We build field machines to order, one grower at a time. Fruit growers now ask us for a battery-driven wheeled robot that patrols the orchard on its own and films the trees on both sides.

1. Volume: 50 a year. Each grower wants other instruments inside, so the electronics must be reachable without taking the machine apart.
2. Size: at most 1.9 m long, 1.1 m wide and 1.9 m high, with the wheels in any position. Mass 130 kg empty.
3. At the row's end it must turn round inside a 2 m circle, and shift sideways to line up with the next row.
4. It drives at 6 km/h, and climbs and holds on 15° of grass fully loaded. It must pass over a 220 mm stump in the middle of its path.
5. It carries 50 kg on top. Any spot 100 mm across must bear 500 N, and twice that in a bump.
6. It works four hours on a charge at a mean draw of 400 W. It must run at 48 V and take our 58 V, 15 A charger.
7. It films both rows from at least 1.5 m up, and also looks ahead. Our stereo cameras measure 158 x 32 x 37 mm, with two M4 threads 60 mm apart in the back.
8. Our satellite receiver needs its two antennas at least 1.4 m apart. They are 148 mm across, on a 5/8-11 thread.
9. It lives outdoors, in rain, dust and mud: IP55.
10. It must stop for people in its way. Anyone on either side must be able to stop it by hand. With a flat battery it must still be pushed out of the row.
11. A damaged wheel unit must be changed at the farm with hand tools.
12. This is a premium product; a lost day of scouting costs more than a dearer part. We are a sheet-metal and machining shop with two fitters, and have no budget for moulds or dies.

## Design

**Turning round in two metres**

The row's end decides the layout. Skid steering would turn in the circle, but it tears the turf and can't shift sideways. Steering only the front axle needs shunting. So all four wheels steer through ±90°. With a wheelbase of 1,080 and a track of 580 mm, turning on the spot takes atan(1080/580) = 62°. The antennas reach furthest, 858 mm from the centre, so the machine sweeps 1,716 mm.

I size for 150 kg, which is what my parts list comes to, plus 50 kg of load: 200 kg, or 490 N a wheel. On 15° the weight pulls back with 508 N. Grass at a rolling coefficient of 0.08 adds 152 N. That is 660 N x 0.165 m / 4 = 27 N m a wheel.

**One corner, four times**

A chain or shaft from the body can't easily follow 180° of steering, so each wheel has its own hub motor. A frameless 350 W motor that fits the rim gives 6.8 N m, far too little direct. A planetary stage of 24, 48 and 120 teeth with a fixed carrier gives 5:1. That makes 34 N m before losses; I rate it at 31, with 50 at peak, and 96 rpm on a 330 mm tyre is 6 km/h. The 8 N m brake on the rotor holds 40 N m at the wheel, where the slope asks 508 x 0.165 / 4 = 21. The gears run in grease behind a wall and a seal, so motor, brake and encoder stay dry. The tyre is foam filled and can't go flat.

The steering axis passes through the tyre's middle. Set 100 mm to one side, the peak drive force of 50 / 0.165 = 303 N would load the steering with 30 N m. On the axis only scrub is left: 490 N x 0.8 x 0.04 m, about 16 N m. A 200 W servo with a 16:1 reducer turns a 25-tooth pinion on an 85-tooth gear, and I rate that at 27 N m, with 90 at peak.

Hanging the leg on the reducer's shaft would be simpler. But a skidding wheel puts 392 N at the ground, 385 mm below the bearing: 151 N m. In a 14 mm shaft that is 560 MPa. So a crossed roller bearing of 55 x 120 x 15 carries the leg, and the reducer sees only the tooth force. The pinion is case hardened. The gear is 7075 aluminium, because a steel one of 174 mm is heavy; wear in mud is the risk. It is to be tested before release, and if it is too fast, the gear needs a steel rim.

A rigid leg would lift a wheel on every root and shake the cameras. A 200 mm swing arm gives 17 mm of droop and 16 of bump. At full bump the tyre stays 15 mm under the cable cover. The strut moves about 1.65 mm for each millimetre of bump, so its 14 N/mm becomes 38 at the wheel, and the payload takes 123 / 38 = 3 mm. Motor and brake react on the arm, so a hard climb or an emergency stop still pushes it on to its rubbers. That stays open: the rubbers have to be worked out for it, or a link must take the torque to the leg.

The axle is held from one side, so the tyre comes off outward. In a 2 g bump with a skid, its 17 mm hexagon at the arm's face sees (980 N x 73 mm + 784 N x 165 mm) / 512 mm³ = 392 MPa. Quenched and tempered 42CrMo4 yields above 650. Fatigue, and the pinch screw's notch just inside the arm, are still to be calculated.

**Frame, box and lid**

The chassis is welded S235 tube, mostly 50 square with a 1.5 mm wall. Aluminium would be lighter, but loses much of its strength beside each weld. With half the sprung load in the middle of one rail at 2 g, 443 N m gives about 110 MPa, against a yield of 235. The battery hangs in a bay between the axles to keep the weight low. That bay carries little else, so its tubes have 1 mm walls.

The lid is the hard part of the box. Each extra millimetre of sheet costs 2.6 kg. Twelve 25 mm tubes across the lid cost about 2.1 kg, and each has some 9,000 mm⁴ where a 100 mm strip of 2.5 mm sheet has 130. At a pitch of 100 they leave 75 mm free, so a 100 mm foot always stands over one. The 1.5 mm sheet then sees 80 MPa, or 160 in a bump, against a typical yield of 193. But EN 485-2 guarantees only 130, so the sheet must become 2 mm thick, which brings the bump down to 90. One rib alone, with its bonded strip of sheet, sees 79 N m / 930 mm³ = 85 MPa, and 170 in a bump. The second figure is at the lowest yield of 6063-T6. How much the neighbours share has to be worked out, or the ribs need thicker walls. The ribs' ends rest on ledges under the top rails, so the load goes metal on metal to the uprights, and the bond carries only the shear between sheet and rib.

**Eyes and antennas**

Two posts of 40 x 40 slotted profile carry a 750 mm crossbar with a camera at each end, looking outward past the body. A third camera looks ahead from the nose. The antennas can't share the crossbar: it is too short. Inside the body's 1,380 x 760 mm they would stand 1,376 apart at most, corner to corner. So an arm at each end carries them, 1,568 apart.

**Making and building it**

At 50 a year, without moulds or dies, panels are laser cut from 5052, and bent where they need it. This asks for one sheet thickness in all but the lid, bend radii equal to the thickness, and open flanges. Plates are laser cut, then bored and drilled in jigs. Hub parts are turned, the gears hobbed or broached. Only the two stop-button guards are printed. Motors, brakes, reducers, bearings, struts, battery and nearly all electronics are bought.

The hub leads climb the arm and pass up the hollow steering axis into a slack loop of about 550 mm, which takes the twist; ±95° needs no slip ring. They end in keyed sockets under the deck. The electronics stand on one plate, on both sides of a cable lane.

The fitters weld and coat the frame and fit the battery. They build the four corners on the bench and bolt each under its pad with four M6 screws. Deck, electronics and cage follow, then mast, nose, pods and panels, and the lid last. For service the lid comes off first, to unplug the steering motor and encoder, and then the pod and the nose or tail panel, because their tabs lie under the corner's base plate. Then the corner drops out downward, with the robot lifted about 200 mm. It must then rest on stands under the battery bay's four posts, not on a jack. Even one post alone would see only 150 x 9.81 / 192 mm² = 8 MPa.

**Check against the brief**

1. Access: met. Nearly the whole top opens, though with 22 screws. Volume: not shown; the two fitters' hours for 50 a year have to be added up.
2. Size: met as drawn, at 1,716 long and 1,698 high. Width is 840 driving straight, and 986 with the wheels across and hanging in full droop. The scanners of point 10 will stand out at two corners, so the width is to be checked with them. Mass: missed, at about 150 kg against 130. I know no cheap way to shed 20 kg, and the scanners and the thicker lid will add some, so I ask the buyer whether a heavier machine will do.
3. Sideways travel: met. Turning: 1,716 mm swept as drawn, but the body's corners already lie 788 mm from the centre, and scanners there can reach past the antennas. The 2 m circle is to be checked with them.
4. Speed, climb and hold: met by calculation; grip on wet grass is to be tested. Stump: met, with 266 mm standing and 250 at full bump, in a lane about 300 wide between the legs, with the wheels straight.
5. Top load: 500 N met by calculation for sheet and ribs. Twice that is missed by the 1.5 mm sheet and not shown for the ribs, nor for the ledges and their welds, which still need a sum. The welds at the lid's corners, which I expect to be the tightest place, the flush pulls and the doubled load are to be tested.
6. Running time: 48 V x 40 Ah / 400 W = 4.8 h, met on paper with a new battery. Four hours need 83% of its charge, so the loss by cold and age must be got from its maker. Voltage and charger: met, with a 48 V battery and a socket for 58 V and 15 A.
7. Cameras: met. The side ones are at 1,678 mm.
8. Antennas: met, 1,568 mm apart. The mast stands in part of the front one's sky, so reception is to be tested.
9. IP55: to be tested.
10. Hand stop: met, with one button a side, 700 mm up on the side panels and beside an upright, which stiffens the sheet. On the pods they would sit at only 497, and the trade asks for 600 or more. Stopping for people: missed, as nothing looks behind in reverse. Going forward and sideways, where the cameras look, it is to be tested. Ahead it rests on the front camera. The contact strip lies 20 mm behind that camera's face and about 150 behind the antenna's edge, so it is a last resort at creeping speed. Two outdoor safety laser scanners at opposite corners must watch all round and stop it through the safety relay. Their brackets, their inputs at the relay, whose sockets are all taken, and their fields, which must reach past the antennas, have to be worked out. The model below doesn't have the scanners yet, and can't be released without them. Pushing: the brakes hold without power, and nobody has 24 V at hand in the row, so a small battery rides along for them. Half an hour takes 4 x 13 W x 0.5 h = 26 Wh, and it holds 24 V x 2 Ah = 48 Wh. If it is flat too, the service socket takes 24 V from outside. Lifting the brakes is met on paper; turning the dead steering by hand is to be tested.
11. Wheel unit change: to be tested.
12. Cost: not costed. No part needs a mould or die.

design.py (build123d, millimetres) builds the pieces and their assembly, and ends with product, the parts list, where each made piece names the folder of its shop programs. Its other words: bodies: what moves as one, the first standing still; joins: how the copies of a body hold; joints: a tree, each at 0 in the pose drawn; stops: copies that meet at the end of a range; loops: pins that close a linkage; couples: gears, screws, belts and cables; rolls: how it runs on the floor; springs: their two ends; cables: drawn only; order: each copy with the way it comes from, and how far; show: about six seconds of the product at work; along: threaded on before the wire is fixed; bends: pressed aside as the other moves; carries: the load of its use; yearly: how many are made in a year; spec: the ratings, loads, sizes and flows of such a product; drives: what moves each axis; tools: tool points with their payload; tolerances: datums, sizes and fits that matter, by piece. Part 1 of 5:

FILE: design.py
"""Orchard patrol robot: four steered and sprung wheel legs under a box body, with a camera mast and two RTK antennas."""

import math
from itertools import cycle

from build123d import *


# +x is forward (the mast end), +y is left. At a corner, u runs from the steering axis away from the bay, and v inboard.

# ---- Main sizes ----
BODY_L, BODY_W, TOP_Z = 1380, 760, 840
DECK_Z, POD_Z, BAY_Z = 540, 395, 270
WHEELBASE, TRACK, TYRE_D = 1080, 580, 330
SHEET, STRAP_T = 1.5, 2  # aluminium sheet of the panels and of the battery straps; each bends at a radius of its thickness
AXLE_Z = TYRE_D / 2
INNER_X, INNER_Y = BODY_L / 2 - SHEET, BODY_W / 2 - SHEET
CLEAR = {3: 3.4, 4: 4.5, 5: 5.5, 6: 6.6, 8: 9}  # clearance holes
PITCH = {3: 0.5, 4: 0.7, 5: 0.8, 6: 1, 8: 1.25, 10: 1.5}
CORE = {3: 2.5, 4: 3.3, 5: 4.2, 6: 5, 8: 6.8}  # tap drills
HEAD_WAY = {4: 9, 8: 15}  # holes that let a cap screw's head through
SINK = 2.24  # head diameter of ISO 10642 over its thread
TIGHT, SQUEEZE = 1.02, 0.2  # rubber sleeves against their seats, and a seal's share that is squeezed away
BEARING_FIT, PIN_FIT, DRIVE_FIT, SLEEVE_FIT, SHRINK_FIT = 0.01, 0.02, 0.04, 0.05, 0.09  # interference on the diameter
SLIDE_FIT = 0.03  # clearance of a pilot
EDGE_BREAK = 0.3  # open cut edges are chamfered so much or, on small pieces, tumbled; this is not drawn

# ---- Chassis ----
TUBE, LIGHT_TUBE, TUBE_WALL, TUBE_R = 50, 40, 1.5, 3
BEARER = 30
BAY_WALL = 1  # of the bay's tubes, which hang under the chassis and carry only the battery
RAIL_L, RAIL_Y = 1372, 275
RAIL_Z = DECK_Z - TUBE / 2
SPAN = 2 * RAIL_Y - TUBE
CROSS_X = 414
END_X, END_Z = (RAIL_L - LIGHT_TUBE) / 2, DECK_Z - LIGHT_TUBE / 2
BAY_L = 680
BAY_X, BAY_SPAN, BAY_FLOOR = (BAY_L - TUBE) / 2, BAY_L - 2 * TUBE, BAY_Z + TUBE
POST_L = DECK_Z - TUBE - BAY_Z
BAY_END_T, BAY_END_INSET = 1, 4
RIVET_NUT_D, RIVET_NUT_L = 7, 11  # M5, flush
PLATE_SCREW_X, DECK_SCREW_X, SILL_SCREW_Y = (-360, -120, 120, 360), (-560, 560), (-200, 200)
DOOR_SCREW_X, TRAY_SCREW_X = (-220, 0, 220), (-260, 260)
STUB_U, PAD_T, PAD_BORE = 65, 4, 80
PAD_OUTLINE = [(-97, -48), (97, -48), (97, 47), (48, 47), (38, 62), (-97, 62)]
PAD_SCREWS, PAD_DOWELS, DOWEL_D = [(-75, -25), (75, -25), (-75, 52), (28, 52)], [(-45, -36), (45, -36)], 6

# ---- Deck, bay and battery ----
SKIN_X, SKIN_Y = INNER_X - 1, INNER_Y - 1  # outer faces of pods, nose and skirts
POD_X, POD_Y = 440, 145  # the pods' inner edges
SKIRT_H = 24
DECK_TOP = DECK_Z + SHEET
DECK_OPENING = (700, 480)
DECK_SILL_X = (-400, 0, 400)
GROMMET_HOLE, GROMMET_GRIP, COLLAR_T, TAB_COLLAR_T, COLLAR_GRIP = 30, 1, 3, 1.5, 0.6
LEG_GROMMET, SIDE_GROMMET, NOSE_GROMMET_X = (10, 82), (85, -29), 560
HUB_SOCKETS, HUB_SOCKET_D, HUB_SOCKET_L = [(-75, 100), (-75, 135)], 16, 14  # each corner plugs in under the deck
LOOP_U, LOOP_V, LOOP_Z = (-15, -75), 250, (458, 466)  # the hub leads' slack loop, which shares the steering's twist
# Where each lead passes its grommet, and its diameter
WAYS = {"encoder": (0, 0, 4), "charge": (-4, -3, 6), "pilot": (-3, 7, 4), "strip": (-3, -6, 4), "lamp": (-3, 6, 4), "camera": (5, 0, 4),
        "plus": (0, -5, 8), "minus": (0, 5, 8), "charge port": (-9, 0, 6), "BMS": (9, 0, 4)}
DOOR_TAB_X, DOOR_TAB_W, DOOR_FLANGE = (-250, 250), 30, 42
RIB, RIB_WALL, RIB_Z, PLUG_T = 20, 1.5, (347, 465), 2
BATTERY = (400, 340, 145)
STRAP_Y, STRAP_W, STRAP_FOOT = 100, 30, 32
STRAP_SCREW_X = BATTERY[0] / 2 + 20
TRAY_TOP, BATTERY_PAD, PAD_SQUEEZED = BAY_FLOOR + SHEET, (380, 40, 3), 2  # foam
BATTERY_Z, STRAP_H, BATTERY_PLUG_X = TRAY_TOP + PAD_SQUEEZED, PAD_SQUEEZED + BATTERY[2], -150

# ---- Box ----
ANGLE, LIGHT_ANGLE, ANGLE_WALL = 40, 30, 4
CAGE_TOP = TOP_Z - 6
CAGE_L, CAGE_W = 2 * (INNER_X - ANGLE), 2 * (INNER_Y - ANGLE)
PANEL_SCREW_Z, MID_SCREW_Z = (568, 826), 697
UPRIGHT_SCREW = 18  # from the cage's corner
END_SCREW_Y = (-326, 0, 326)
SIDE_SCREWS = [(x, z) for x in (UPRIGHT_SCREW - INNER_X, 0, INNER_X - UPRIGHT_SCREW) for z in PANEL_SCREW_Z]
END_SCREWS = [(y, z) for y in END_SCREW_Y for z in PANEL_SCREW_Z] + [(s * (INNER_Y - UPRIGHT_SCREW), MID_SCREW_Z) for s in (-1, 1)]
CAP_X, CAP_T, CAP_CABLE_X = 630, TOP_Z - CAGE_TOP, 662
LID_RAIL_X, LID_RAIL_L = CAP_X + 5, 2 * (INNER_Y - LIGHT_ANGLE)
LID_DRAIN, LID_FLANGE, LID_SEAM = 3, 8, 0.5  # the gaps at the caps drain to both sides, where the lid turns down over the rails
LID_L, LID_W, LID_Z, GASKET_W, GASKET_T = 2 * (CAP_X - LID_DRAIN), BODY_W + 2 * LID_SEAM, CAGE_TOP + 4, 20, 6
LID_TOP = LID_Z + SHEET
LID_SCREW_X, LID_SCREW_Y, LID_END_Y = range(-600, 601, 200), INNER_Y - 16, (-216, -72, 72, 216)
LID_END_X, LID_SPACER_D, LID_WASHER_T = LID_RAIL_X - 19, 8, 1.5  # the spacers set the gasket's squeeze
LID_SCREWS = [(x, s * LID_SCREW_Y) for x in LID_SCREW_X for s in (-1, 1)] + [(s * LID_END_X, y) for y in LID_END_Y for s in (-1, 1)]
LID_RIB, LID_RIB_WALL, LID_RIB_R, LID_RIB_PLAY = 25, 1, 1.5, 2  # square tube under the lid, and its room at each top rail
LID_RIB_X, LID_RIB_L = range(-550, 551, 100), LID_RAIL_L - 2 * LID_RIB_PLAY  # clear of the spacers and the pulls
LEDGE, LEDGE_WALL, LEDGE_R, LEDGE_LAP = (40, 20), 1.5, 2, 30  # the tube that carries the ribs' ends, and its lap on each upright
LEDGE_L, LEDGE_Y, LEDGE_TOP = CAGE_L + 2 * LEDGE_LAP, INNER_Y - ANGLE_WALL - LEDGE[0] / 2, LID_Z - LID_RIB
LEDGE_NOTCH_R = 6  # the lid rails are notched over the ledges
PULL_X, PULL, PULL_DEPTH = 300, (44, 96), 24  # flush pulls
ISOLATOR_AT, ISOLATOR_HOLE, ISOLATOR_SCREW = (-110, 690), 51, 33  # y and z on the rear panel
RESET_AT, VENT_AT, VENT_D = (110, 690), (220, 770), 12
RELEASE_AT, SERVICE_AT = (220, 690), (300, 690)  # the brake release switch and its 24 V socket
AERIAL_Y, AERIAL_D, AERIAL_H, AERIAL_STUD = (150, 280), 48, 16, 16  # 4G and remote control, on the rear cap

# ---- Pods and nose ----
POD_INNER_V, NOSE_EAR_Y, NOSE_EAR_Z = 111, 174, 12  # the nose's ears close the pods' inner walls
POD_SIDE_SCREWS, POD_END_SCREW, POD_TAB_W = [(-80, -75), (120, -75)], (135, 100), 30
POD_LIP, POD_LIP_GAP = 15, 24  # the lip stiffens the side wall
NOSE_HALF = POD_Y - 0.3  # a seam is left at each pod
NOSE_SCREWS, NOSE_BACK_H = [(-60, 137), (108, 137)], 95
BUTTON_U, BUTTON_Z, BUTTON_HOLE = 60, 700, 22.3  # on the side panel, beside an upright; IEC 60947-5-1 panel hole
GUARD_D, GUARD_H, GUARD_WALL, GUARD_FLOOR = 72, 32, 4, 3
CHARGE_V, CHARGE_Z = -32, 452
CAMERA_L, CAMERA_H, CAMERA_D, BASELINE, LENS_D = 158, 32, 37, 120, 24
CAMERA_Z, CAMERA_SCREW = 523.5, 30
CAMERA_WELL, CAMERA_LEAD, PLUG_WAY = (14, 8, 20), 12, 16  # the USB-C socket lies in a well so far below the lenses, and its plug passes a hole of 16
NOSE_BRACKET_L, NOSE_BRACKET_Y, NOSE_BRACKET_LEG = 224, 100, 30
LAMP_L, LAMP_H, LAMP_D, LAMP_Z, LAMP_SCREW = 146, 40, 8, 481, 66
LAMP_WINDOW, LAMP_PITCH = (42, 26), 74
STRIP_L, STRIP_H, STRIP_D, STRIP_Z, STRIP_SCREW = 670, 16, 17, 407, 100
LEAD_HOLE = 12

# ---- Mast and antennas ----
PROFILE, SLOT, LIP = 40, 8, 2.5  # 40 x 40 profile with 8 mm slots
MAST_X, MAST_Y, CROSSBAR_L, CROSSBAR_Z = INNER_X - ANGLE_WALL - PROFILE / 2, 150, 750, 1678
MAST_FOOT = DECK_TOP + ANGLE_WALL
MAST_L, MAST_THREAD = CROSSBAR_Z - PROFILE / 2 - MAST_FOOT, 24
BRACKET, BRACKET_T, BRACKET_HOLE, BRACKET_Z = 28, 4.5, 18, (566, 816)
BRACKET_Y = MAST_Y - PROFILE / 2 - BRACKET_HOLE
MAST_SEAL, SLOT_LEAD = PROFILE + 2 * ANGLE_WALL, 13  # the camera leads lie so far from the profile's core
CAMERA_PLATE_T, CROSSBAR_BORE = 8, (14, 12.5)
ANTENNA_X, ANTENNA_Z, ANTENNA_D, ANTENNA_H, ANTENNA_HUB = 784, 1052, 148, 66, 6
ANTENNA_ARM_T, ANTENNA_ARM_W, ANTENNA_ARM_X, ANTENNA_ARM_R = 12, 116, 640, 25
ANTENNA_SCREWS = [(x, y) for x in (650, 674) for y in (-40, 40)]
ANTENNA_GROOVE, ANTENNA_SINK = 4, 5.5
STALK_D, STALK_BORE, STALK_FOOT, STALK_STUD = 20, 10, 8, 16
STALK_THREAD, ANTENNA_THREAD, ANTENNA_PITCH = 16, 25.4 * 5 / 8, 25.4 / 11  # M16 x 1 below, 5/8-11 UNC above
STALK_L = ANTENNA_Z - ANTENNA_HUB - TOP_Z - ANTENNA_ARM_T
TNC_R, TNC_D, TNC_L, TNC_ANGLE = 30, 11, 8, 135  # the antenna's TNC socket, beside its thread
COAX_D, COAX_HOLE, COAX_Z = 3, 8, STALK_L - 18  # the lead enters the stalk here, small plug first

# ---- Steering ----
STEER_RANGE, STEER_STOP = 90, 95
TURN_Z, PLATE_T = 362, 8
TURN_U, TURN_V, TURN_LOBE = (-120, 112), (-60, 128), 106
GEAR_Z, BASE_Z = TURN_Z + PLATE_T, POD_Z + SHEET
BASE_TOP = BASE_Z + PLATE_T
BASE_U, BASE_V = (-98, 144), (-84, 144)
MODULE, GEAR_TEETH, PINION_TEETH, BACKLASH = 2, 85, 25, 0.1
GEAR_W, GEAR_H, GEAR_HUB_D, GEAR_PILOT_D = 20, 23, 136, 40
PINION_ANGLE, CENTRES = 50, MODULE * (GEAR_TEETH + PINION_TEETH) / 2
PINION_AT = (CENTRES * math.cos(math.radians(PINION_ANGLE)), CENTRES * math.sin(math.radians(PINION_ANGLE)))
GEAR_PHASE = 90 + 180 / GEAR_TEETH  # of a gap: a tooth stands on +y, so that the gear meshes on either hand
PINION_PHASE = PINION_ANGLE + 180 + math.remainder(PINION_ANGLE - GEAR_PHASE, 360 / GEAR_TEETH) * GEAR_TEETH / PINION_TEETH
PINION_Z, PINION_W, PINION_H, PINION_HUB_D, PINION_RECESS, PINION_KEY_Z = GEAR_Z + 1, 19, 25, 28, 5.5, 15
RING_ID, RING_OD, RING_H, RING_SINK = 55, 120, 15, 5.4  # crossed roller bearing
RING_PCD, KINGPIN_PCD, RING_SCREWS = 105, 65, 8
RING_Z, SPIGOT_Z = GEAR_Z + GEAR_H - RING_H, GEAR_Z + GEAR_H
SPIGOT_H, SPIGOT_BORE = BASE_TOP + 6 - SPIGOT_Z, 32
ENCODER_Z, ENCODER_D, ENCODER_H, ENCODER_PCD, ENCODER_SINK = SPIGOT_Z + SPIGOT_H, 58, 16, 44, 2
ENCODER_HUB_D, SET_SCREW_Z = 35.8, ENCODER_H + 3
STEER_TUBE_D, STEER_TUBE_BORE, STEER_TUBE_L = 25, 20, 63
MOTOR_SIZE, MOTOR_H, MOTOR_PILOT, MOTOR_PCD, MOTOR_SHAFT = 60, 168, 40, 52, 14  # 60 mm planetary servo flange
KEY, KEY_L, KEY_SUNK = 5, 14, 3  # DIN 6885 keys
STOP_D, STOP_L, STOP_R, POST_R, BUFFER_D = 8, 28, 97, 92.5, 14
STOP_GAP = math.degrees(math.acos((STOP_R**2 + POST_R**2 - ((BUFFER_D + STOP_D) / 2) ** 2) / (2 * STOP_R * POST_R)))
STOP_POSTS = [(s * POST_R * math.sin(math.radians(STEER_STOP + STOP_GAP)), -POST_R * math.cos(math.radians(STEER_STOP + STOP_GAP))) for s in (-1, 1)]
DUCT_U, DUCT_V, DUCT_H = 45, (-42, 62), 8  # a channel, open downward, that shuts the hub leads' way
DUCT_SCREWS, WAY_ANGLE, WAY_W, WAY_L = [(-32, -28), (32, -28), (0, 44)], 135, 16, 86
GEAR_PILOT_H, GEAR_POCKET, GEAR_POCKET_H = 2.5, (128, 156), 16

# ---- Suspension ----
ARM_L, ARM_ANGLE, ARM_V, ARM_W, ARM_T = 200, 30, 83, 50, 20
ARM_END, ARM_NOSE_R, FOOT_START, FOOT_W = 222, 17, 180, 76
ARM_WINDOWS, ARM_WINDOW_W, ARM_R = [(62, 113), (123, 166)], (-9, 16), 4.5
ARM_EYE, ARM_CLIP, ARM_SLIT, SLIT_END, SLIT_SAW = (192, 64), (118, -3), 1.5, 178, 125
PINCH_AT = ARM_L + 9.5  # the pinch screw passes through a notch in the axle, so that a slack clamp can't lose the wheel
SWING = (-12, 8)  # droop and bump: 33 mm at the wheel, which leaves 15 over the tyre
PIVOT_U, PIVOT_Z = -ARM_L * math.sin(math.radians(ARM_ANGLE)), AXLE_Z + ARM_L * math.cos(math.radians(ARM_ANGLE))
PIVOT_D, PIVOT_L, BUSH_D, BUSH_L, BUSH_FLANGE = 12, 70, 14, 14, 1
PIVOT_V, SLEEVE_L, SLEEVE_D, SLEEVE_COLLAR = 74, 50, 20, 24  # the sleeve is pressed into the arm, and sets the bushes apart
END_PLAY = 0.2  # the nuts seat on their screws' shoulders, and leave this much
FORK_W, FORK_GAP, FORK_U, FORK_R, FORK_WEB = PIVOT_L - END_PLAY, SLEEVE_L + 2 * BUSH_FLANGE + END_PLAY, (-18, 24), 16, 5
FORK_SCREWS = [(u, v) for u in (-12, 17) for v in (-30.5, 30.5)]
STRUT_U, STRUT_Z, STRUT_D, EYE_D, EYE_W, EYE_R = 92, 348.5, 46, 8, 14, 8.5
EYE_SCREW_L = 50  # its shoulder runs through the arm
EYE_SPACER_L = EYE_SCREW_L - ARM_T - EYE_W - END_PLAY
STRUT_V = ARM_V + ARM_T / 2 + EYE_SPACER_L + (END_PLAY + EYE_W) / 2
LUG_W, LUG_GAP, LUG_U, LUG_R, LUG_SCREWS, LUG_SLOT = 24, EYE_W + 0.3, (-44, 12), 9.5, (-36, -21), -13
STRUT_NECK, STRUT_WALL, STRUT_COVER_L, STRUT_BARREL = 15, 2, 106, 34
SPRING_D, SPRING_WIRE, SPRING_SEAT, DAMPER_D = 30, 4, 26, 21  # the firm coils' wire (the soft ones are of 2.8); the spring stands so far from the lower eye
BUMP_RUBBER, REBOUND_RUBBER = 20, 40  # their free lengths


def arm_point(along, across, swing=0):
    """u and z of a point of the arm: so far along it from the pivot, and so far across toward the foot."""
    a = math.radians(ARM_ANGLE + swing)
    return PIVOT_U + along * math.sin(a) + across * math.cos(a), PIVOT_Z - along * math.cos(a) + across * math.sin(a)


STRUT_L, STRUT_LONG, STRUT_SHORT = (math.dist((STRUT_U, STRUT_Z), arm_point(*ARM_EYE, swing)) for swing in (0, *SWING))
STRUT_LEAN = math.degrees(math.asin((STRUT_U - arm_point(*ARM_EYE)[0]) / STRUT_L))

# ---- Hub drive: z of each piece is v, from the tyre's middle ----
TYRE_W, BEAD_D, BEAD_V, LUGS, LUG_H = 90, 152, 35, 14, 12  # 13 x 4.00-6
RIM_D, RIM_V = 176, 41
BEAD_GRIP = 0.8
DOME_D, DOME_R, HUB_FACE_D, HUB_GROOVE_V, BOSS_D, BOSS_V = 106, 10, 128, -29, 34, -45
SHELL_BORE, SHELL_PCD, SHELL_SCREWS, SHELL_END, RIM_BORE = 136, 144, 6, -31, 132
COVER_RECESS, COVER_BOSS_D, COVER_V = (82, 128), 76, (29, 52)
AXLE_D, AXLE_STUB_D, AXLE_END = 20, 14, 126
ARM_HEX, HEX_PLAY, AXLE_NOTCH = 17, 0.05, (7, 2.3)  # the hexagon in the arm takes drive and brake torque; width and depth of the pinch screw's notch
AXLE_CORE_D, AXLE_HEX, RING_SEAT_D = 15, 13, 17  # inside the hub; inner rings bear on the last
ARM_FACE = ARM_V - ARM_T / 2
# The main bearing is held both ways at both rings, and the end bearing floats on the planet carrier
MAIN_BEARING, END_BEARING, ROTOR_BEARING, PLANET_BEARING = (40, 62, 12), (20, 32, 7), (15, 24, 5), (8, 22, 7)  # 6908, 6804, 6802, 608
MAIN_V, END_V, ROTOR_V = 32.5, -38.5, -1  # their outboard faces
MAIN_END, MAIN_PLAY, CIRCLIP = MAIN_V + MAIN_BEARING[2], 0.05, (65, 2, 2.15)  # DIN 472: groove, thickness and the groove's width
SHAFT_SEAL, GREASE_SEAL = (45, 58, 7), (30, 40, 4)  # DIN 3760
PARTITION = (-16, -12)  # the shell's wall between the greased gears and the dry motor and brake
CARRIER_V, CARRIER_FLANGE, CARRIER_PCD, NECK_END = 20, 28, 29, 52.5
STATOR_ID, STATOR_OD, STATOR_V, ROTOR_OD, ROTOR_WEB = 84, 116, (0, 20), 128, (-9, -6)
ROTOR_HUB_D, ROTOR_FLATS, ROTOR_NOSE_D, ROTOR_NOSE_V, SUN_SHANK = 38, 34, 30, 5, 21
BRAKE_D, BRAKE_BORE, BRAKE_V, BRAKE_PCD, BRAKE_SINK, DISC_V = 76, 44, -2, 68, 2, (1, 4)
HUB_MODULE, SUN_TEETH, PLANET_TEETH, ANNULUS_TEETH = 1, 24, 48, 120  # 5:1 with the carrier fixed
PLANET_V, SPIDER_V, SPIDER_D, SPIDER_HOLES = (-25, -17), (-30.5, -25.5), 88, (58, 20)  # the planet carrier's plate, and the holes in it
ANNULUS_PCD, ANNULUS_PIN, PLANET_PIN = 129, (3, 12), (8, 12)
HUB_LEAD_D, HUB_LEAD_HOLE, HUB_LEADS = 7, 8.5, [(13.5, 5.5), (13.5, -5.5)]  # power and signals
CLIP_T, CLIP_REACH, LEAD_PITCH = 1.6, 14.5, 7.4
SKIRT_R, STATOR_PIN = BRAKE_D / 2 + 0.5, (4, 6)  # the carrier's bore, and the pin that keys the stator
WIRE_WAY, WIRE_WAY_R, WIRE_HOLE, PHASES_D, WIRE_V = (20, 6.6), (21, 28), 6, 5, CARRIER_V + 4  # three phases of 1.5 mm2 pass behind the brake
ORBIT = HUB_MODULE * (SUN_TEETH + PLANET_TEETH)
SUN_TIP, PLANET_TIP = HUB_MODULE * (SUN_TEETH + 2), HUB_MODULE * (PLANET_TEETH + 2)
SUN_V, SUN_BORE = (PLANET_V[0] + 0.5, PARTITION[0]), RING_SEAT_D + 0.6
ROTOR_END, END_SHOULDER, AXLE_NOSE = ROTOR_V + 2 * ROTOR_BEARING[2], END_V + END_BEARING[2], END_V + 0.2
SENSOR_V = (ROTOR_END + 1, ROTOR_END + 2.6)
# Seats as turned. The outer rings turn with the wheel and stay tight in warm aluminium
END_SEAT, MAIN_SEAT, ROTOR_BEARING_SEAT, PLANET_SEAT = END_BEARING[1] - 0.025, MAIN_BEARING[1] - 0.045, ROTOR_BEARING[1] - BEARING_FIT, PLANET_BEARING[1] - 0.015
NECK_D, SPIDER_HUB_D, SPIGOT_D = MAIN_BEARING[0] - 0.02, END_BEARING[0] - 0.02, SHELL_BORE - 2 * SLIDE_FIT
STATOR_SEAT, ROTOR_SEAT, SUN_SEAT = STATOR_ID + SHRINK_FIT, ROTOR_HUB_D + DRIVE_FIT, SUN_SHANK - DRIVE_FIT
SLEEVE_SEAT, PLANET_PIN_HOLE, ANNULUS_PIN_HOLE = SLEEVE_D + SLEEVE_FIT, PLANET_PIN[0] - PIN_FIT, ANNULUS_PIN[0] - PIN_FIT  # only their fits hold the sleeve and the pins

# Turned outlines: radius, height and, where given, the chamfer of that corner
AXLE_OUTLINE = [
    (0, AXLE_NOSE), (AXLE_CORE_D / 2, AXLE_NOSE, 0.8), (AXLE_CORE_D / 2, ROTOR_END), (RING_SEAT_D / 2, ROTOR_END), (RING_SEAT_D / 2, SENSOR_V[1]),
    ((AXLE_D - SLIDE_FIT) / 2, SENSOR_V[1], 0.5), ((AXLE_D - SLIDE_FIT) / 2, MAIN_V - MAIN_PLAY), (NECK_D / 2, MAIN_V - MAIN_PLAY, 0.6), (NECK_D / 2, MAIN_END),
    (SHAFT_SEAL[0] / 2, MAIN_END, 0.5), (SHAFT_SEAL[0] / 2, NECK_END, 0.5), (AXLE_D / 2, NECK_END), (AXLE_D / 2, ARM_FACE + ARM_T, 1),
    (AXLE_STUB_D / 2, ARM_FACE + ARM_T), (AXLE_STUB_D / 2, AXLE_END, 1), (0, AXLE_END)]
CARRIER_OUTLINE = [
    (SKIRT_R, STATOR_V[0], 0.5), (STATOR_SEAT / 2, STATOR_V[0], 0.5), (STATOR_SEAT / 2, STATOR_V[1]), (STATOR_ID / 2 + 2, STATOR_V[1]),
    (STATOR_ID / 2 + 2, CARRIER_FLANGE, 0.5), (MAIN_BEARING[0] / 2 + 2.5, CARRIER_FLANGE), (MAIN_BEARING[0] / 2 + 2.5, MAIN_V - MAIN_PLAY),
    (AXLE_D / 2, MAIN_V - MAIN_PLAY, 0.6), (AXLE_D / 2, CARRIER_V), (SKIRT_R, CARRIER_V)]
ROTOR_HUB_OUTLINE = [
    (SUN_SEAT / 2, SUN_V[1], 0.5), (GREASE_SEAL[0] / 2, SUN_V[1], 0.5), (GREASE_SEAL[0] / 2, ROTOR_WEB[0] - 2), (ROTOR_HUB_D / 2 + 3, ROTOR_WEB[0] - 2, 0.5),
    (ROTOR_HUB_D / 2 + 3, ROTOR_WEB[0]), (ROTOR_SEAT / 2, ROTOR_WEB[0]), (ROTOR_SEAT / 2, ROTOR_NOSE_V, 0.5), (ROTOR_NOSE_D / 2, ROTOR_NOSE_V),
    (ROTOR_NOSE_D / 2, ROTOR_END, 0.5), (ROTOR_BEARING_SEAT / 2, ROTOR_END, 0.5), (ROTOR_BEARING_SEAT / 2, ROTOR_V), (SUN_SEAT / 2, ROTOR_V)]
SUN_OUTLINE = [
    (SUN_BORE / 2, SUN_V[0]), (SUN_TIP / 2, SUN_V[0]), (SUN_TIP / 2, SUN_V[1]), (SUN_SHANK / 2, SUN_V[1]), (SUN_SHANK / 2, ROTOR_V - 1, 0.5), (SUN_BORE / 2, ROTOR_V - 1)]
PLANET_OUTLINE = [
    (PLANET_SEAT / 2, PLANET_V[0], 0.4), (PLANET_TIP / 2, PLANET_V[0]), (PLANET_TIP / 2, PLANET_V[1]), (PLANET_BEARING[1] / 2 - 1.5, PLANET_V[1]),
    (PLANET_BEARING[1] / 2 - 1.5, PLANET_V[0] + PLANET_BEARING[2]), (PLANET_SEAT / 2, PLANET_V[0] + PLANET_BEARING[2])]
ANNULUS_OUTLINE = [
    (HUB_MODULE * (ANNULUS_TEETH - 2) / 2, PLANET_V[0]), (SPIGOT_D / 2, PLANET_V[0], 0.5), (SPIGOT_D / 2, PLANET_V[1], 0.5), (HUB_MODULE * (ANNULUS_TEETH - 2) / 2, PLANET_V[1])]
SPIDER_OUTLINE = [
    (AXLE_HEX / 2, END_V), (SPIDER_HUB_D / 2, END_V, 0.8), (SPIDER_HUB_D / 2, SPIDER_V[0]), (SPIDER_D / 2, SPIDER_V[0], 0.5), (SPIDER_D / 2, SPIDER_V[1], 0.5), (AXLE_HEX / 2, SPIDER_V[1])]
ANNULUS_STEP = HUB_MODULE * ANNULUS_TEETH / 2 + 2.5  # the ring gear floats on its pins between two shoulders outside this radius
RIM_WELL = [(BEAD_D / 2, -18), (BEAD_D / 2 - 5, -6), (BEAD_D / 2 - 5, 10), (BEAD_D / 2, 22)]
SHELL_OUTLINE = [
    (SHELL_BORE / 2, SHELL_END, 0.8), (BEAD_D / 2, SHELL_END, 0.5), *RIM_WELL, (BEAD_D / 2, BEAD_V, 0.8), (SHELL_BORE / 2, BEAD_V, 0.8), (SHELL_BORE / 2, PARTITION[1]),
    (GREASE_SEAL[1] / 2, PARTITION[1], 0.5), (GREASE_SEAL[1] / 2, PARTITION[0]), (ANNULUS_STEP, PARTITION[0]), (ANNULUS_STEP, PLANET_V[1]), (SHELL_BORE / 2, PLANET_V[1])]
ORING_V, ORING_CORD, ORING_GROOVE = (SHELL_END + 3, BEAD_V - 3), 2, (2.7, 1.55)
COVER_OUTLINE = [
    (MAIN_SEAT / 2, COVER_V[0], 0.4), (SPIGOT_D / 2, COVER_V[0], 0.6), (SPIGOT_D / 2, BEAD_V), (RIM_D / 2, BEAD_V, 1), (RIM_D / 2, RIM_V, 2),
    (COVER_BOSS_D / 2, RIM_V), (COVER_BOSS_D / 2, COVER_V[1], 2), (SHAFT_SEAL[1] / 2, COVER_V[1], 0.5), (SHAFT_SEAL[1] / 2, MAIN_END), (MAIN_SEAT / 2, MAIN_END)]
GEAR_COVER_OUTLINE = [
    (0, BOSS_V), (BOSS_D / 2, BOSS_V, 2), (BOSS_D / 2, -RIM_V), (DOME_D / 2, -RIM_V), (DOME_D / 2, -BEAD_V), (BEAD_D / 2, -BEAD_V, 0.8), (BEAD_D / 2, SHELL_END),
    (SPIGOT_D / 2, SHELL_END), (SPIGOT_D / 2, PLANET_V[0] - END_PLAY, 0.6), (ANNULUS_STEP, PLANET_V[0] - END_PLAY), (ANNULUS_STEP, PLANET_V[0] - 1), (SPIDER_D / 2 + 3, PLANET_V[0] - 1),
    (SPIDER_D / 2 + 3, END_SHOULDER), (END_SEAT / 2, END_SHOULDER, 0.5), (END_SEAT / 2, END_V), (END_BEARING[1] / 2 - 2, END_V), (END_BEARING[1] / 2 - 2, BOSS_V + 2), (0, BOSS_V + 2)]
SLEEVE_V = (PIVOT_V - SLEEVE_L / 2, PIVOT_V + SLEEVE_L / 2)
SLEEVE_OUTLINE = [
    (BUSH_D / 2, SLEEVE_V[0], 0.4), (SLEEVE_COLLAR / 2, SLEEVE_V[0], 1), (SLEEVE_COLLAR / 2, ARM_FACE), (SLEEVE_SEAT / 2, ARM_FACE),
    (SLEEVE_SEAT / 2, SLEEVE_V[1], 0.8), (BUSH_D / 2, SLEEVE_V[1], 0.4)]
GEAR_OUTLINE = [
    (GEAR_PILOT_D / 2 - 4, -GEAR_PILOT_H), (GEAR_PILOT_D / 2 - 0.02, -GEAR_PILOT_H, 0.5), (GEAR_PILOT_D / 2 - 0.02, 0), (MODULE * (GEAR_TEETH + 2) / 2, 0), (MODULE * (GEAR_TEETH + 2) / 2, GEAR_W),
    (GEAR_HUB_D / 2, GEAR_W), (GEAR_HUB_D / 2, GEAR_H, 0.5), (RING_OD / 2, GEAR_H, 0.8), (RING_OD / 2, GEAR_H - RING_H), (45, GEAR_H - RING_H), (45, GEAR_H - RING_H - 1),
    (STEER_TUBE_D / 2, GEAR_H - RING_H - 1, 0.5), (STEER_TUBE_D / 2, 0), (GEAR_PILOT_D / 2 - 4, 0)]
PINION_OUTLINE = [
    (11, 0), (MODULE * (PINION_TEETH + 2) / 2, 0), (MODULE * (PINION_TEETH + 2) / 2, PINION_W), (PINION_HUB_D / 2, PINION_W), (PINION_HUB_D / 2, PINION_H, 0.5),
    (MOTOR_SHAFT / 2, PINION_H, 0.5), (MOTOR_SHAFT / 2, PINION_RECESS), (11, PINION_RECESS)]
SPIGOT_OUTLINE = [
    (SPIGOT_BORE / 2, -8), (RING_ID / 2 - 0.01, -8, 0.8), (RING_ID / 2 - 0.01, 0), (39, 0), (39, BASE_Z - SPIGOT_Z), (RING_ID / 2 - 0.02, BASE_Z - SPIGOT_Z),
    (RING_ID / 2 - 0.02, SPIGOT_H, 0.8), (SPIGOT_BORE / 2, SPIGOT_H, 0.5)]
STEER_TUBE_OUTLINE = [
    (STEER_TUBE_BORE / 2, 1, 1.2), (STEER_TUBE_D / 2 + 0.025, 1, 0.5), (STEER_TUBE_D / 2 + 0.025, GEAR_H - RING_H - 1), (14.5, GEAR_H - RING_H - 1), (14.5, GEAR_H - RING_H + 2),
    (STEER_TUBE_D / 2 - 0.02, GEAR_H - RING_H + 2), (STEER_TUBE_D / 2 - 0.02, STEER_TUBE_L, 0.5), (STEER_TUBE_BORE / 2, STEER_TUBE_L, 1.2)]
STALK_OUTLINE = [
    (STALK_BORE / 2, -STALK_FOOT), (STALK_THREAD / 2, -STALK_FOOT, 0.8), (STALK_THREAD / 2, 0), (STALK_D / 2, 0), (STALK_D / 2, STALK_L),
    (ANTENNA_THREAD / 2, STALK_L), (ANTENNA_THREAD / 2, STALK_L + STALK_STUD, 1.5), (STALK_BORE / 2, STALK_L + STALK_STUD)]
STALK_RELIEFS = [(14.4, -2, 0), (12.8, STALK_L, STALK_L + 4)]  # diameter, from, to
ROTOR_SPACER = (AXLE_CORE_D + 0.1, RING_SEAT_D, ROTOR_V - SPIDER_V[1])  # bore, outside, length
EYE_SPACER = (EYE_D + 0.1, 14, EYE_SPACER_L)

# ---- Equipment ----
EQUIPMENT, EQUIPMENT_T, EQUIPMENT_EAR, LANE = (760, 510), 4, 24, 90
EQUIPMENT_Z = DECK_TOP + EQUIPMENT_T
EAR, EAR_T, SOCKET_Z, SOCKET_ROW, SOCKET_L = 10, 3, 18, 16, 8
# width along x, length, height, sockets
CASES = {"Steering drive": (56, 115, 34, 4), "Hub driver": (96, 150, 48, 7), "Computer": (126, 150, 66, 8), "RTK receiver": (60, 100, 30, 3), "Router": (64, 84, 28, 3),
         "IMU": (32, 40, 26, 1), "Radio receiver": (36, 48, 26, 2), "Contactor": (56, 62, 68, 4), "Precharge unit": (30, 60, 30, 4), "Main fuse": (30, 90, 36, 2),
         "Brake battery": (84, 48, 84, 1)}
# x, and the side of the cable lane
STATIONS = {"Steering drive": [(335, -1), (335, 1), (-335, -1), (-335, 1)], "Hub driver": [(232, 1), (-232, -1)], "Computer": [(94, 1)], "RTK receiver": [(-26, 1)],
            "Router": [(-115, 1)], "IMU": [(-105, -1)], "Radio receiver": [(-69.5, 1)], "Contactor": [(-62, -1), (-200, 1)], "Precharge unit": [(-268, 1)], "Main fuse": [(-135, -1)],
            "Brake battery": [(-240, 1)]}
SET_BACK = {"IMU": 112, "Radio receiver": 112, "Brake battery": 112}  # these stand in a second row
# on the DIN rail: x, width, height, sockets in each of two rows
MODULES = {"Terminal block": (29, 80, 66, 7), "Computer converter": (86, 32, 102, 2), "Control converter": (119, 32, 102, 2), "Safety relay": (159, 45, 96, 6)}
MODULE_L, DIN_X, DIN_L, DIN_SCREW = 100, 85, 196, 80  # 35 mm rail to EN 60715
DIN_Y = -LANE - MODULE_L / 2
BOARD, BOARD_T, BOARD_AT, BOARD_HOLE, BOARD_LIFT = (110, 80), 1.6, (240, -LANE - 40), 5, 8
BOARD_HOLES = [(sx * (BOARD[0] / 2 - BOARD_HOLE), sy * (BOARD[1] / 2 - BOARD_HOLE)) for sx in (-1, 1) for sy in (-1, 1)]
BOARD_PLUGS, BOARD_PLUG_Y = {"supply": -38, "CAN": -26, "radio": -13, "lamp": -2, "brake supply": 9, "rear brakes": 22, "front brakes": 37}, 33  # x of each plug
BOARD_Z = EQUIPMENT_Z + BOARD_LIFT

LOW = (Align.CENTER, Align.CENTER, Align.MIN)
HIGH = (Align.CENTER, Align.CENTER, Align.MAX)


# ---- Helpers ----
class Corner:
    """One of the four wheel corners. Its frame has y along v; hand says whether its x runs with u or against it."""

    def __init__(self, index, name, end, side):
        self.index, self.name, self.end, self.side, self.hand = index, name, end, side, -end * side
        self.frame = Pos(end * WHEELBASE / 2, side * TRACK / 2) * Rot(0, 0, 180 if side > 0 else 0)
        self.facing = Rot(0, 0, 0 if self.hand > 0 else 180)  # turns a piece that is symmetric about its own XZ plane to face along u

    def point(self, u, v, z):
        return (self.end * (WHEELBASE / 2 + u), self.side * (TRACK / 2 - v), z)

    def way(self, u, v, z):
        return (self.end * u, -self.side * v, z)

    def at(self, u, v, z):
        return self.frame * Pos(self.hand * u, v, z)

    def across(self, u, v, z):
        """With z pointing inboard."""
        return self.at(u, v, z) * Rot(-90, 0, 0)

    def flat(self, z, thickness):
        """For a plate that is turned over on the other hand."""
        return self.at(0, 0, z) if self.hand > 0 else self.at(0, 0, z + thickness) * Rot(0, 180, 0)

    def on_arm(self, along, across, v):
        u, z = arm_point(along, across)
        return self.across(u, v, z)

    @property
    def arm(self):
        return self.at(PIVOT_U, ARM_V, PIVOT_Z) * self.facing * Rot(90, 0, 0) * Rot(0, 0, ARM_ANGLE - 90)

    @property
    def hub(self):
        """With x toward the arm's pivot."""
        return self.across(0, 0, AXLE_Z) * Rot(0, 0, -90 - self.hand * ARM_ANGLE)

    @property
    def strut(self):
        return self.at(STRUT_U, STRUT_V, STRUT_Z) * self.facing * Rot(0, STRUT_LEAN, 0)

    def pinion(self, z):
        return self.at(*PINION_AT, z) * Rot(0, 0, 90 - self.hand * (90 - PINION_PHASE))


CORNERS = [Corner(0, "front right", 1, -1), Corner(1, "front left", 1, 1), Corner(2, "rear right", -1, -1), Corner(3, "rear left", -1, 1)]
FRONT_RIGHT, FRONT_LEFT, REAR_RIGHT, REAR_LEFT = CORNERS
BUTTON_CORNERS = (FRONT_LEFT, REAR_RIGHT)


def circle_of(diameter, count, start=0, centre=(0, 0)):
    angles = [math.radians(start + 360 * k / count) for k in range(count)]
    return [(centre[0] + diameter / 2 * math.cos(a), centre[1] + diameter / 2 * math.sin(a)) for a in angles]


def chamfered(outline):
    """The outline's points, with two in place of each corner that has a chamfer."""
    points = []
    for k, (r, z, *size) in enumerate(outline):
        neighbours = (outline[k - 1], outline[(k + 1) % len(outline)]) if size else ()
        points += [(r + (n[0] - r) * (f := size[0] / math.dist((r, z), n[:2])), z + (n[1] - z) * f) for n in neighbours] or [(r, z)]
    return points


def turned(outline):
    with BuildPart() as part:
        with BuildSketch(Plane.XZ):
            Polygon(*chamfered(outline), align=None)
        revolve(axis=Axis.Z)
    return part.part


def ring(bore, outside, start, end):
    return turned([(bore / 2, start), (outside / 2, start), (outside / 2, end), (bore / 2, end)])


def tapped(size, depth):
    """Cutter for a blind tapped hole down from z = 0; the drill runs three pitches on."""
    drilled = depth + 3 * PITCH[size]
    return turned([(0, 0), (size / 2, 0), (size / 2, -depth), (CORE[size] / 2, -depth), (CORE[size] / 2, -drilled), (0, -drilled)])


def flank_point(count, module, r, side):
    """A point on a flank of the gap about +x between two involute teeth of 20 degrees. It fits the gap of an internal gear too, with the count negative."""
    pitch = module * abs(count) / 2
    involute = lambda r: math.tan(a := math.acos(min(pitch * math.cos(math.radians(20)) / r, 1))) - a
    half = (math.pi * module / 2 + BACKLASH) / (2 * pitch) + math.copysign(1, count) * (involute(r) - involute(pitch))
    return r * math.cos(half), side * r * math.sin(half)


def gap_radii(count, module):
    """Where a gap's floor lies, where its flanks start, and a little past the teeth's tips."""
    pitch, way = module * abs(count) / 2, math.copysign(1, count)
    root = pitch - way * 1.25 * module
    return root, max(pitch * math.cos(math.radians(20)), root), pitch + way * (module + 0.2)


def tooth_gap(count, module=MODULE):
    root, foot, tip = gap_radii(count, module)
    flank = lambda r, side: flank_point(count, module, r, side)
    with BuildSketch() as sketch:
        with BuildLine():
            for side in (-1, 1):
                ThreePointArc(*[flank(r, side) for r in (foot, (foot + tip) / 2, tip)])
                if foot > root:
                    Line(flank(root, side), flank(foot, side))
            Line(flank(root, -1), flank(root, 1))
            Line(flank(tip, -1), flank(tip, 1))
        make_face()
    return sketch.sketch


def hexagon(across_flats, turn=0):
    """With a corner toward +x unless turned."""
    with BuildSketch() as sketch:
        RegularPolygon(across_flats / 2, 6, major_radius=False, rotation=turn)
    return sketch.face()


def keyway(bore):
    """DIN 6885 keyway in a hub, toward +x."""
    with BuildSketch() as sketch:
        Rectangle(bore / 2 + KEY - KEY_SUNK + 0.3, KEY, align=(Align.MIN, Align.CENTER))
    return sketch.sketch


def key_seat(shaft, z):
    """Cutter for the key's seat on the +x side of a shaft along z."""
    with BuildPart() as part:
        with BuildSketch(Plane.YZ.offset(shaft / 2 - KEY_SUNK)):
            with Locations((0, z)):
                SlotOverall(KEY_L, KEY, rotation=90)
        extrude(amount=KEY)
    return part.part


def square_tube(side, length, wall=TUBE_WALL, radius=TUBE_R):
    """Along x, about its middle."""
    with BuildPart() as part:
        with BuildSketch(Plane.YZ):
            RectangleRounded(side, side, radius)
            RectangleRounded(side - 2 * wall, side - 2 * wall, radius - wall, mode=Mode.SUBTRACT)
        extrude(amount=length / 2, both=True)
    return part.part


def angle_bar(leg, length):
    """Along x, about its middle, with its corner on the axis and its legs toward +y and +z."""
    with BuildPart() as part:
        with BuildSketch(Plane.YZ):
            Polygon((0, 0), (leg, 0), (leg, ANGLE_WALL), (ANGLE_WALL, ANGLE_WALL), (ANGLE_WALL, leg), (0, leg), align=None)
        extrude(amount=length / 2, both=True)
    return part.part


def folded(points, thickness):
    """Section of a sheet whose middle runs through the points, bent at an inside radius of its thickness."""
    with BuildLine() as middle:
        FilletPolyline(*points, radius=1.5 * thickness)
    with BuildSketch() as sketch:
        trace(middle.line, line_width=thickness)
    return sketch.sketch


def slot_section():
    """Outline and voids of the 40 x 40 profile: corner radius 3, four slots and four corner voids."""
    half = PROFILE / 2
    slot = [(SLOT / 2, half), (SLOT / 2, half - LIP), (10.5, half - LIP), (10.5, 12.5), (5.5, 7.5)]
    corner = [(half - 3 + 3 * math.cos(a), half - 3 + 3 * math.sin(a)) for a in map(math.radians, (0, 30, 60, 90))]
    quarter = corner + slot + [(-x, y) for x, y in reversed(slot)]
    turns = [lambda x, y: (x, y), lambda x, y: (-y, x), lambda x, y: (-x, -y), lambda x, y: (y, -x)]
    void = [(12, 12), (18, 12), (18, 18), (12, 18)]
    return [turn(*p) for turn in turns for p in quarter], [[turn(*p) for p in void] for turn in turns]

def slotted_bar(length):
    """Along z from 0, with the core tapped M8 at both ends."""
    outline, voids = slot_section()
    with BuildPart() as part:
        with BuildSketch():
            Polygon(*outline, align=None)
            for void in voids:
                Polygon(*void, align=None, mode=Mode.SUBTRACT)
            Circle(CORE[8] / 2, mode=Mode.SUBTRACT)
        extrude(amount=length)
        with Locations((0, 0, 0), (0, 0, length)):
            Hole(4, MAST_THREAD)
    return part.part


# ---- Chassis ----
def make_chassis_rail():
    with BuildPart() as part:
        add(square_tube(TUBE, RAIL_L))
        with Locations([(x, 0, TUBE / 2) for x in PLATE_SCREW_X + DECK_SCREW_X]):
            Hole(RIVET_NUT_D / 2, 2 * TUBE_WALL)
    return part.part


def make_cross_tube():
    return square_tube(TUBE, SPAN)


def make_end_tube():
    """Its +y faces the bay. The heads of the mast's bolts pass the lower wall and bear on the upper one; those of the camera's screws lie in the outer wall."""
    with BuildPart() as part:
        add(square_tube(LIGHT_TUBE, SPAN))
        with Locations([(x, 0, LIGHT_TUBE / 2) for x in SILL_SCREW_Y] + [(s * NOSE_BRACKET_Y, 0, -LIGHT_TUBE / 2) for s in (-1, 1)]):
            Hole(RIVET_NUT_D / 2, 2 * TUBE_WALL)
        with Locations([Location((s * MAST_Y, END_X - MAST_X, -LIGHT_TUBE / 2), (180, 0, 0)) for s in (-1, 1)]):
            CounterBoreHole(CLEAR[8] / 2, HEAD_WAY[8] / 2, 2 * TUBE_WALL)
        with Locations(Location((0, -LIGHT_TUBE / 2, CAMERA_Z - END_Z), (90, 0, 0))):
            with Locations((0, -CAMERA_LEAD)):
                Hole(PLUG_WAY / 2)
            with Locations((-CAMERA_SCREW, 0), (CAMERA_SCREW, 0)):
                Hole(HEAD_WAY[4] / 2, 2 * TUBE_WALL)
    return part.part


def make_bay_post():
    return square_tube(TUBE, POST_L, BAY_WALL)


def make_bay_cross_tube():
    return square_tube(TUBE, SPAN, BAY_WALL)


def make_bay_rail():
    with BuildPart() as part:
        add(square_tube(TUBE, BAY_SPAN, BAY_WALL))
        with Locations([(x, 0, TUBE / 2) for x in TRAY_SCREW_X] + [(x, 0, -TUBE / 2) for x in DOOR_SCREW_X]):
            Hole(RIVET_NUT_D / 2, 2 * BAY_WALL)
    return part.part


def make_battery_bearer():
    with BuildPart() as part:
        add(square_tube(BEARER, BAY_SPAN, BAY_WALL))
        with Locations([(s * STRAP_SCREW_X, 0, BEARER / 2) for s in (-1, 1)]):
            Hole(RIVET_NUT_D / 2, 2 * BAY_WALL)
    return part.part


STUB_L = DECK_Z - TUBE - BASE_TOP - PAD_T


def make_steering_stub():
    with BuildPart() as part:
        add(square_tube(TUBE, STUB_L))
        with Locations((0, 0, TUBE / 2)):
            Hole(2, 2 * TUBE_WALL)  # vent for welding
    return part.part


def make_steering_pad():
    with BuildPart() as part:
        with BuildSketch() as outline:
            Polygon(*PAD_OUTLINE, align=None)
            fillet(outline.vertices(), 4)
            Circle(PAD_BORE / 2, mode=Mode.SUBTRACT)
            with Locations(PAD_SCREWS):
                Circle(3.5, mode=Mode.SUBTRACT)
            with Locations(PAD_DOWELS[0]):
                Circle(DOWEL_D / 2 + 0.15, mode=Mode.SUBTRACT)
            with Locations(PAD_DOWELS[1]):
                SlotOverall(DOWEL_D + 3, DOWEL_D + 0.3, mode=Mode.SUBTRACT)
        extrude(amount=PAD_T)
    return part.part


def make_bay_end():
    with BuildPart() as part:
        Box(SPAN, DECK_Z - BAY_FLOOR, BAY_END_T, align=LOW)
    return part.part


# ---- Deck and bay ----
def deck_grommets():
    return [c.point(*LEG_GROMMET, 0)[:2] for c in CORNERS] + [REAR_RIGHT.point(*SIDE_GROMMET, 0)[:2], (NOSE_GROMMET_X, 0)]


SILL_Y = INNER_Y - ANGLE / 2
DOOR_Y = RAIL_Y + TUBE / 2
DOOR_TABS = [(x, s * (DOOR_Y + SHEET / 2)) for s in (-1, 1) for x in DOOR_TAB_X]


def make_deck():
    with BuildPart() as part:
        skirt = SKIN_Y - SHEET / 2
        extrude(Plane.YZ * folded([(-skirt, -SKIRT_H), (-skirt, SHEET / 2), (skirt, SHEET / 2), (skirt, -SKIRT_H)], SHEET), amount=POD_X - 0.5, both=True)
        Box(2 * SKIN_X, 2 * (SKIN_Y - 2 * SHEET), SHEET, align=LOW)
        with BuildSketch():
            RectangleRounded(*DECK_OPENING, 20)
            with Locations([c.point(*PINION_AT, 0)[:2] for c in CORNERS]):
                RectangleRounded(MOTOR_SIZE + 6, MOTOR_SIZE + 6, 6)
            with Locations(deck_grommets()):
                Circle(GROMMET_HOLE / 2)
            with Locations([c.point(u, v, 0)[:2] for c in CORNERS for u, v in HUB_SOCKETS]):
                Circle((HUB_SOCKET_D + 0.3) / 2)
            with Locations([(x, s * RAIL_Y) for x in PLATE_SCREW_X + DECK_SCREW_X for s in (-1, 1)] + [(s * END_X, y) for y in SILL_SCREW_Y for s in (-1, 1)]):
                Circle(CLEAR[6] / 2)
            with Locations([(x, s * SILL_Y) for x in DECK_SILL_X for s in (-1, 1)]):
                Circle(CLEAR[5] / 2)
            with Locations([(MAST_X, s * MAST_Y) for s in (-1, 1)] + [(x, y) for x, y in UNIT_SCREWS if abs(x) > DECK_OPENING[0] / 2]):
                Circle(5)
            with Locations(DOOR_TABS):
                SlotOverall(DOOR_TAB_W + 5, SHEET + 1)
        extrude(amount=SHEET, mode=Mode.SUBTRACT)
    return part.part


def make_motor_collar():
    with BuildPart() as part:
        with BuildSketch():
            RectangleRounded(MOTOR_SIZE + 14, MOTOR_SIZE + 14, 10)
            RectangleRounded(MOTOR_SIZE - 2 * COLLAR_GRIP, MOTOR_SIZE - 2 * COLLAR_GRIP, 6 - COLLAR_GRIP, mode=Mode.SUBTRACT)
        extrude(amount=COLLAR_T)
    return part.part


def make_tab_collar():
    """It shuts the deck's slot round a tab of the bay side."""
    with BuildPart() as part:
        with BuildSketch():
            RectangleRounded(DOOR_TAB_W + 14, 12, 3)
            Rectangle(DOOR_TAB_W - COLLAR_GRIP, SHEET - COLLAR_GRIP / 2, mode=Mode.SUBTRACT)
        extrude(amount=TAB_COLLAR_T)
    return part.part


def make_battery_tray():
    with BuildPart() as part:
        with BuildSketch():
            RectangleRounded(BAY_SPAN - 2, 2 * DOOR_Y - 6, 4)
            with Locations([(x, s * RAIL_Y) for x in TRAY_SCREW_X for s in (-1, 1)] + [(e * STRAP_SCREW_X, s * STRAP_Y) for e in (-1, 1) for s in (-1, 1)]):
                Circle(CLEAR[6] / 2, mode=Mode.SUBTRACT)
            with GridLocations(BAY_SPAN - 60, SPAN - 60, 2, 2):
                Circle(3, mode=Mode.SUBTRACT)  # drains
        extrude(amount=SHEET)
    return part.part


def make_battery_strap():
    with BuildPart() as part:
        leg, top = BATTERY[0] / 2 + 0.5 + STRAP_T / 2, STRAP_H - STRAP_T / 2
        section = folded([(-leg - STRAP_FOOT, STRAP_T / 2), (-leg, STRAP_T / 2), (-leg, top), (leg, top), (leg, STRAP_T / 2), (leg + STRAP_FOOT, STRAP_T / 2)], STRAP_T)
        extrude(Plane.XZ * section, amount=STRAP_W / 2, both=True)
        with Locations((-STRAP_SCREW_X, 0), (STRAP_SCREW_X, 0)):
            Hole(CLEAR[6] / 2)
    return part.part


def make_bay_side():
    """Its inner face is y = 0, and its flange turns to +y under z = 0."""
    height = DECK_Z - BAY_Z
    with BuildPart() as part:
        extrude(Plane.YZ * folded([(-SHEET / 2, 2 * SHEET), (-SHEET / 2, -SHEET / 2), (DOOR_FLANGE, -SHEET / 2)], SHEET), amount=BAY_SPAN / 2 - 5, both=True)
        with BuildSketch(Plane.XZ):
            with Locations((0, SHEET)):
                Rectangle(BAY_L, height - SHEET - 0.5, align=(Align.CENTER, Align.MIN))
            with Locations([(x, height) for x in DOOR_TAB_X]):
                RectangleRounded(DOOR_TAB_W, 16, 3)
        extrude(amount=SHEET)
        with Locations([(x, TUBE / 2) for x in DOOR_SCREW_X]):
            Hole(CLEAR[6] / 2)
    return part.part


RIB_L = BAY_L - 2 * PLUG_T


def make_bay_rib():
    return square_tube(RIB, RIB_L, RIB_WALL, 2)


# ---- Box ----
UPRIGHT_L, UPRIGHT_Z = CAGE_TOP - DECK_TOP, (CAGE_TOP + DECK_TOP) / 2
UPRIGHT_HOLES = [z - UPRIGHT_Z for z in (*PANEL_SCREW_Z, MID_SCREW_Z)]


def drilled_angle(leg, length, flat=(), upright=()):
    """An angle with holes (x, distance from the corner, diameter) through its flat leg (along y) and its upright leg (along z). Those for M5 are countersunk outside."""
    with BuildPart() as part:
        add(angle_bar(leg, length))
        for x, y, diameter in flat:
            with Locations((x, y, 0)):
                Hole(diameter / 2, 2 * ANGLE_WALL)
        for x, z, diameter in upright:
            with Locations(Location((x, 0, z), (90, 0, 0))):
                if diameter == CLEAR[5]:
                    CounterSinkHole(diameter / 2, 5 * SINK / 2, 2 * ANGLE_WALL, 90)
                else:
                    Hole(diameter / 2, 2 * ANGLE_WALL)
    return part.part


# Holes of 4 are tapped
CAGE_HOLES = {
    "upright": dict(flat=[(x, UPRIGHT_SCREW, 4) for x in UPRIGHT_HOLES], upright=[(x, UPRIGHT_SCREW, 4) for x in UPRIGHT_HOLES]),
    "side sill": dict(flat=[(x, INNER_Y - SILL_Y, 4) for x in DECK_SILL_X], upright=[(0, PANEL_SCREW_Z[0] - DECK_TOP, 4)]),
    "end sill": dict(flat=[(x, INNER_X - END_X, CLEAR[6]) for x in SILL_SCREW_Y] + [(s * MAST_Y, INNER_X - MAST_X, CLEAR[8]) for s in (-1, 1)],
                     upright=[(x, PANEL_SCREW_Z[0] - DECK_TOP, 4) for x in END_SCREW_Y] + [(s * BRACKET_Y, BRACKET_Z[0] - DECK_TOP, CLEAR[5]) for s in (-1, 1)]),
    "top rail": dict(flat=[(0, CAGE_TOP - PANEL_SCREW_Z[1], 4)], upright=[(x, INNER_Y - LID_SCREW_Y, 4) for x in LID_SCREW_X]),
    "lid rail": dict(upright=[(x, LID_RAIL_X - LID_END_X, 4) for x in LID_END_Y]),
}
END_BAR_THREADS = [(x, CAGE_TOP - PANEL_SCREW_Z[1], 0) for x in END_SCREW_Y]
END_BAR_BOLTS = [(s * BRACKET_Y, CAGE_TOP - BRACKET_Z[1], 0) for s in (-1, 1)]


def make_upright():
    return drilled_angle(ANGLE, UPRIGHT_L, **CAGE_HOLES["upright"])


def make_side_sill():
    return drilled_angle(ANGLE, CAGE_L, **CAGE_HOLES["side sill"])


def make_end_sill():
    return drilled_angle(ANGLE, CAGE_W, **CAGE_HOLES["end sill"])


def make_top_rail():
    return drilled_angle(LIGHT_ANGLE, CAGE_L, **CAGE_HOLES["top rail"])


def ledge_notches():
    """At both lower corners of a lid rail's hanging leg."""
    reach, depth = LID_RAIL_L / 2 - LEDGE_Y + LEDGE[0] / 2 + LEDGE_NOTCH_R, LEDGE_TOP - CAGE_TOP + LIGHT_ANGLE
    with BuildSketch() as sketch:
        with Locations([(s * LID_RAIL_L / 2, LIGHT_ANGLE) for s in (-1, 1)]):
            RectangleRounded(2 * reach, 2 * depth, LEDGE_NOTCH_R)
    return sketch.sketch


def make_lid_rail():
    """Its notches sit on the ledges, and set their height for welding."""
    with BuildPart() as part:
        add(drilled_angle(LIGHT_ANGLE, LID_RAIL_L, **CAGE_HOLES["lid rail"]))
        extrude(ledge_notches(), amount=ANGLE_WALL, mode=Mode.SUBTRACT)
    return part.part


def make_lid_ledge():
    """Stitch-welded to the top rail from below, it makes one beam with it, and takes the lid's load to the uprights. Its open ends vent it."""
    with BuildPart() as part:
        with BuildSketch(Plane.YZ):
            RectangleRounded(*LEDGE, LEDGE_R)
            RectangleRounded(LEDGE[0] - 2 * LEDGE_WALL, LEDGE[1] - 2 * LEDGE_WALL, LEDGE_R - LEDGE_WALL, mode=Mode.SUBTRACT)
        extrude(amount=LEDGE_L / 2, both=True)
    return part.part


def make_end_bar():
    with BuildPart() as part:
        Box(CAGE_W, LIGHT_ANGLE, ANGLE_WALL, align=(Align.CENTER, Align.MIN, Align.MIN))
        with Locations(END_BAR_THREADS):
            Hole(2)  # M4
        with Locations([Location(bolt, (180, 0, 0)) for bolt in END_BAR_BOLTS]):
            CounterSinkHole(CLEAR[5] / 2, 5 * SINK / 2, counter_sink_angle=90)
    return part.part


def end_cap(mast):
    """Its origin is the middle of the box."""
    with BuildPart() as part:
        with BuildSketch():
            with Locations((CAP_X, 0)):
                Rectangle(INNER_X - CAP_X, 2 * INNER_Y, align=(Align.MIN, Align.CENTER))
            with Locations((CAP_CABLE_X, 0)):
                Circle(8, mode=Mode.SUBTRACT)
            with Locations(ANTENNA_SCREWS):
                Circle(2.5, mode=Mode.SUBTRACT)
            if mast:
                with Locations((MAST_X + 5, -MAST_Y), (MAST_X + 5, MAST_Y)):
                    RectangleRounded(MAST_SEAL + 10, MAST_SEAL, 2, mode=Mode.SUBTRACT)
            else:
                with Locations([(CAP_CABLE_X, -y) for y in AERIAL_Y]):
                    Circle((AERIAL_STUD + 0.3) / 2, mode=Mode.SUBTRACT)
        extrude(amount=CAP_T)
    return part.part


def make_front_cap():
    return end_cap(mast=True)


def make_rear_cap():
    return end_cap(mast=False)
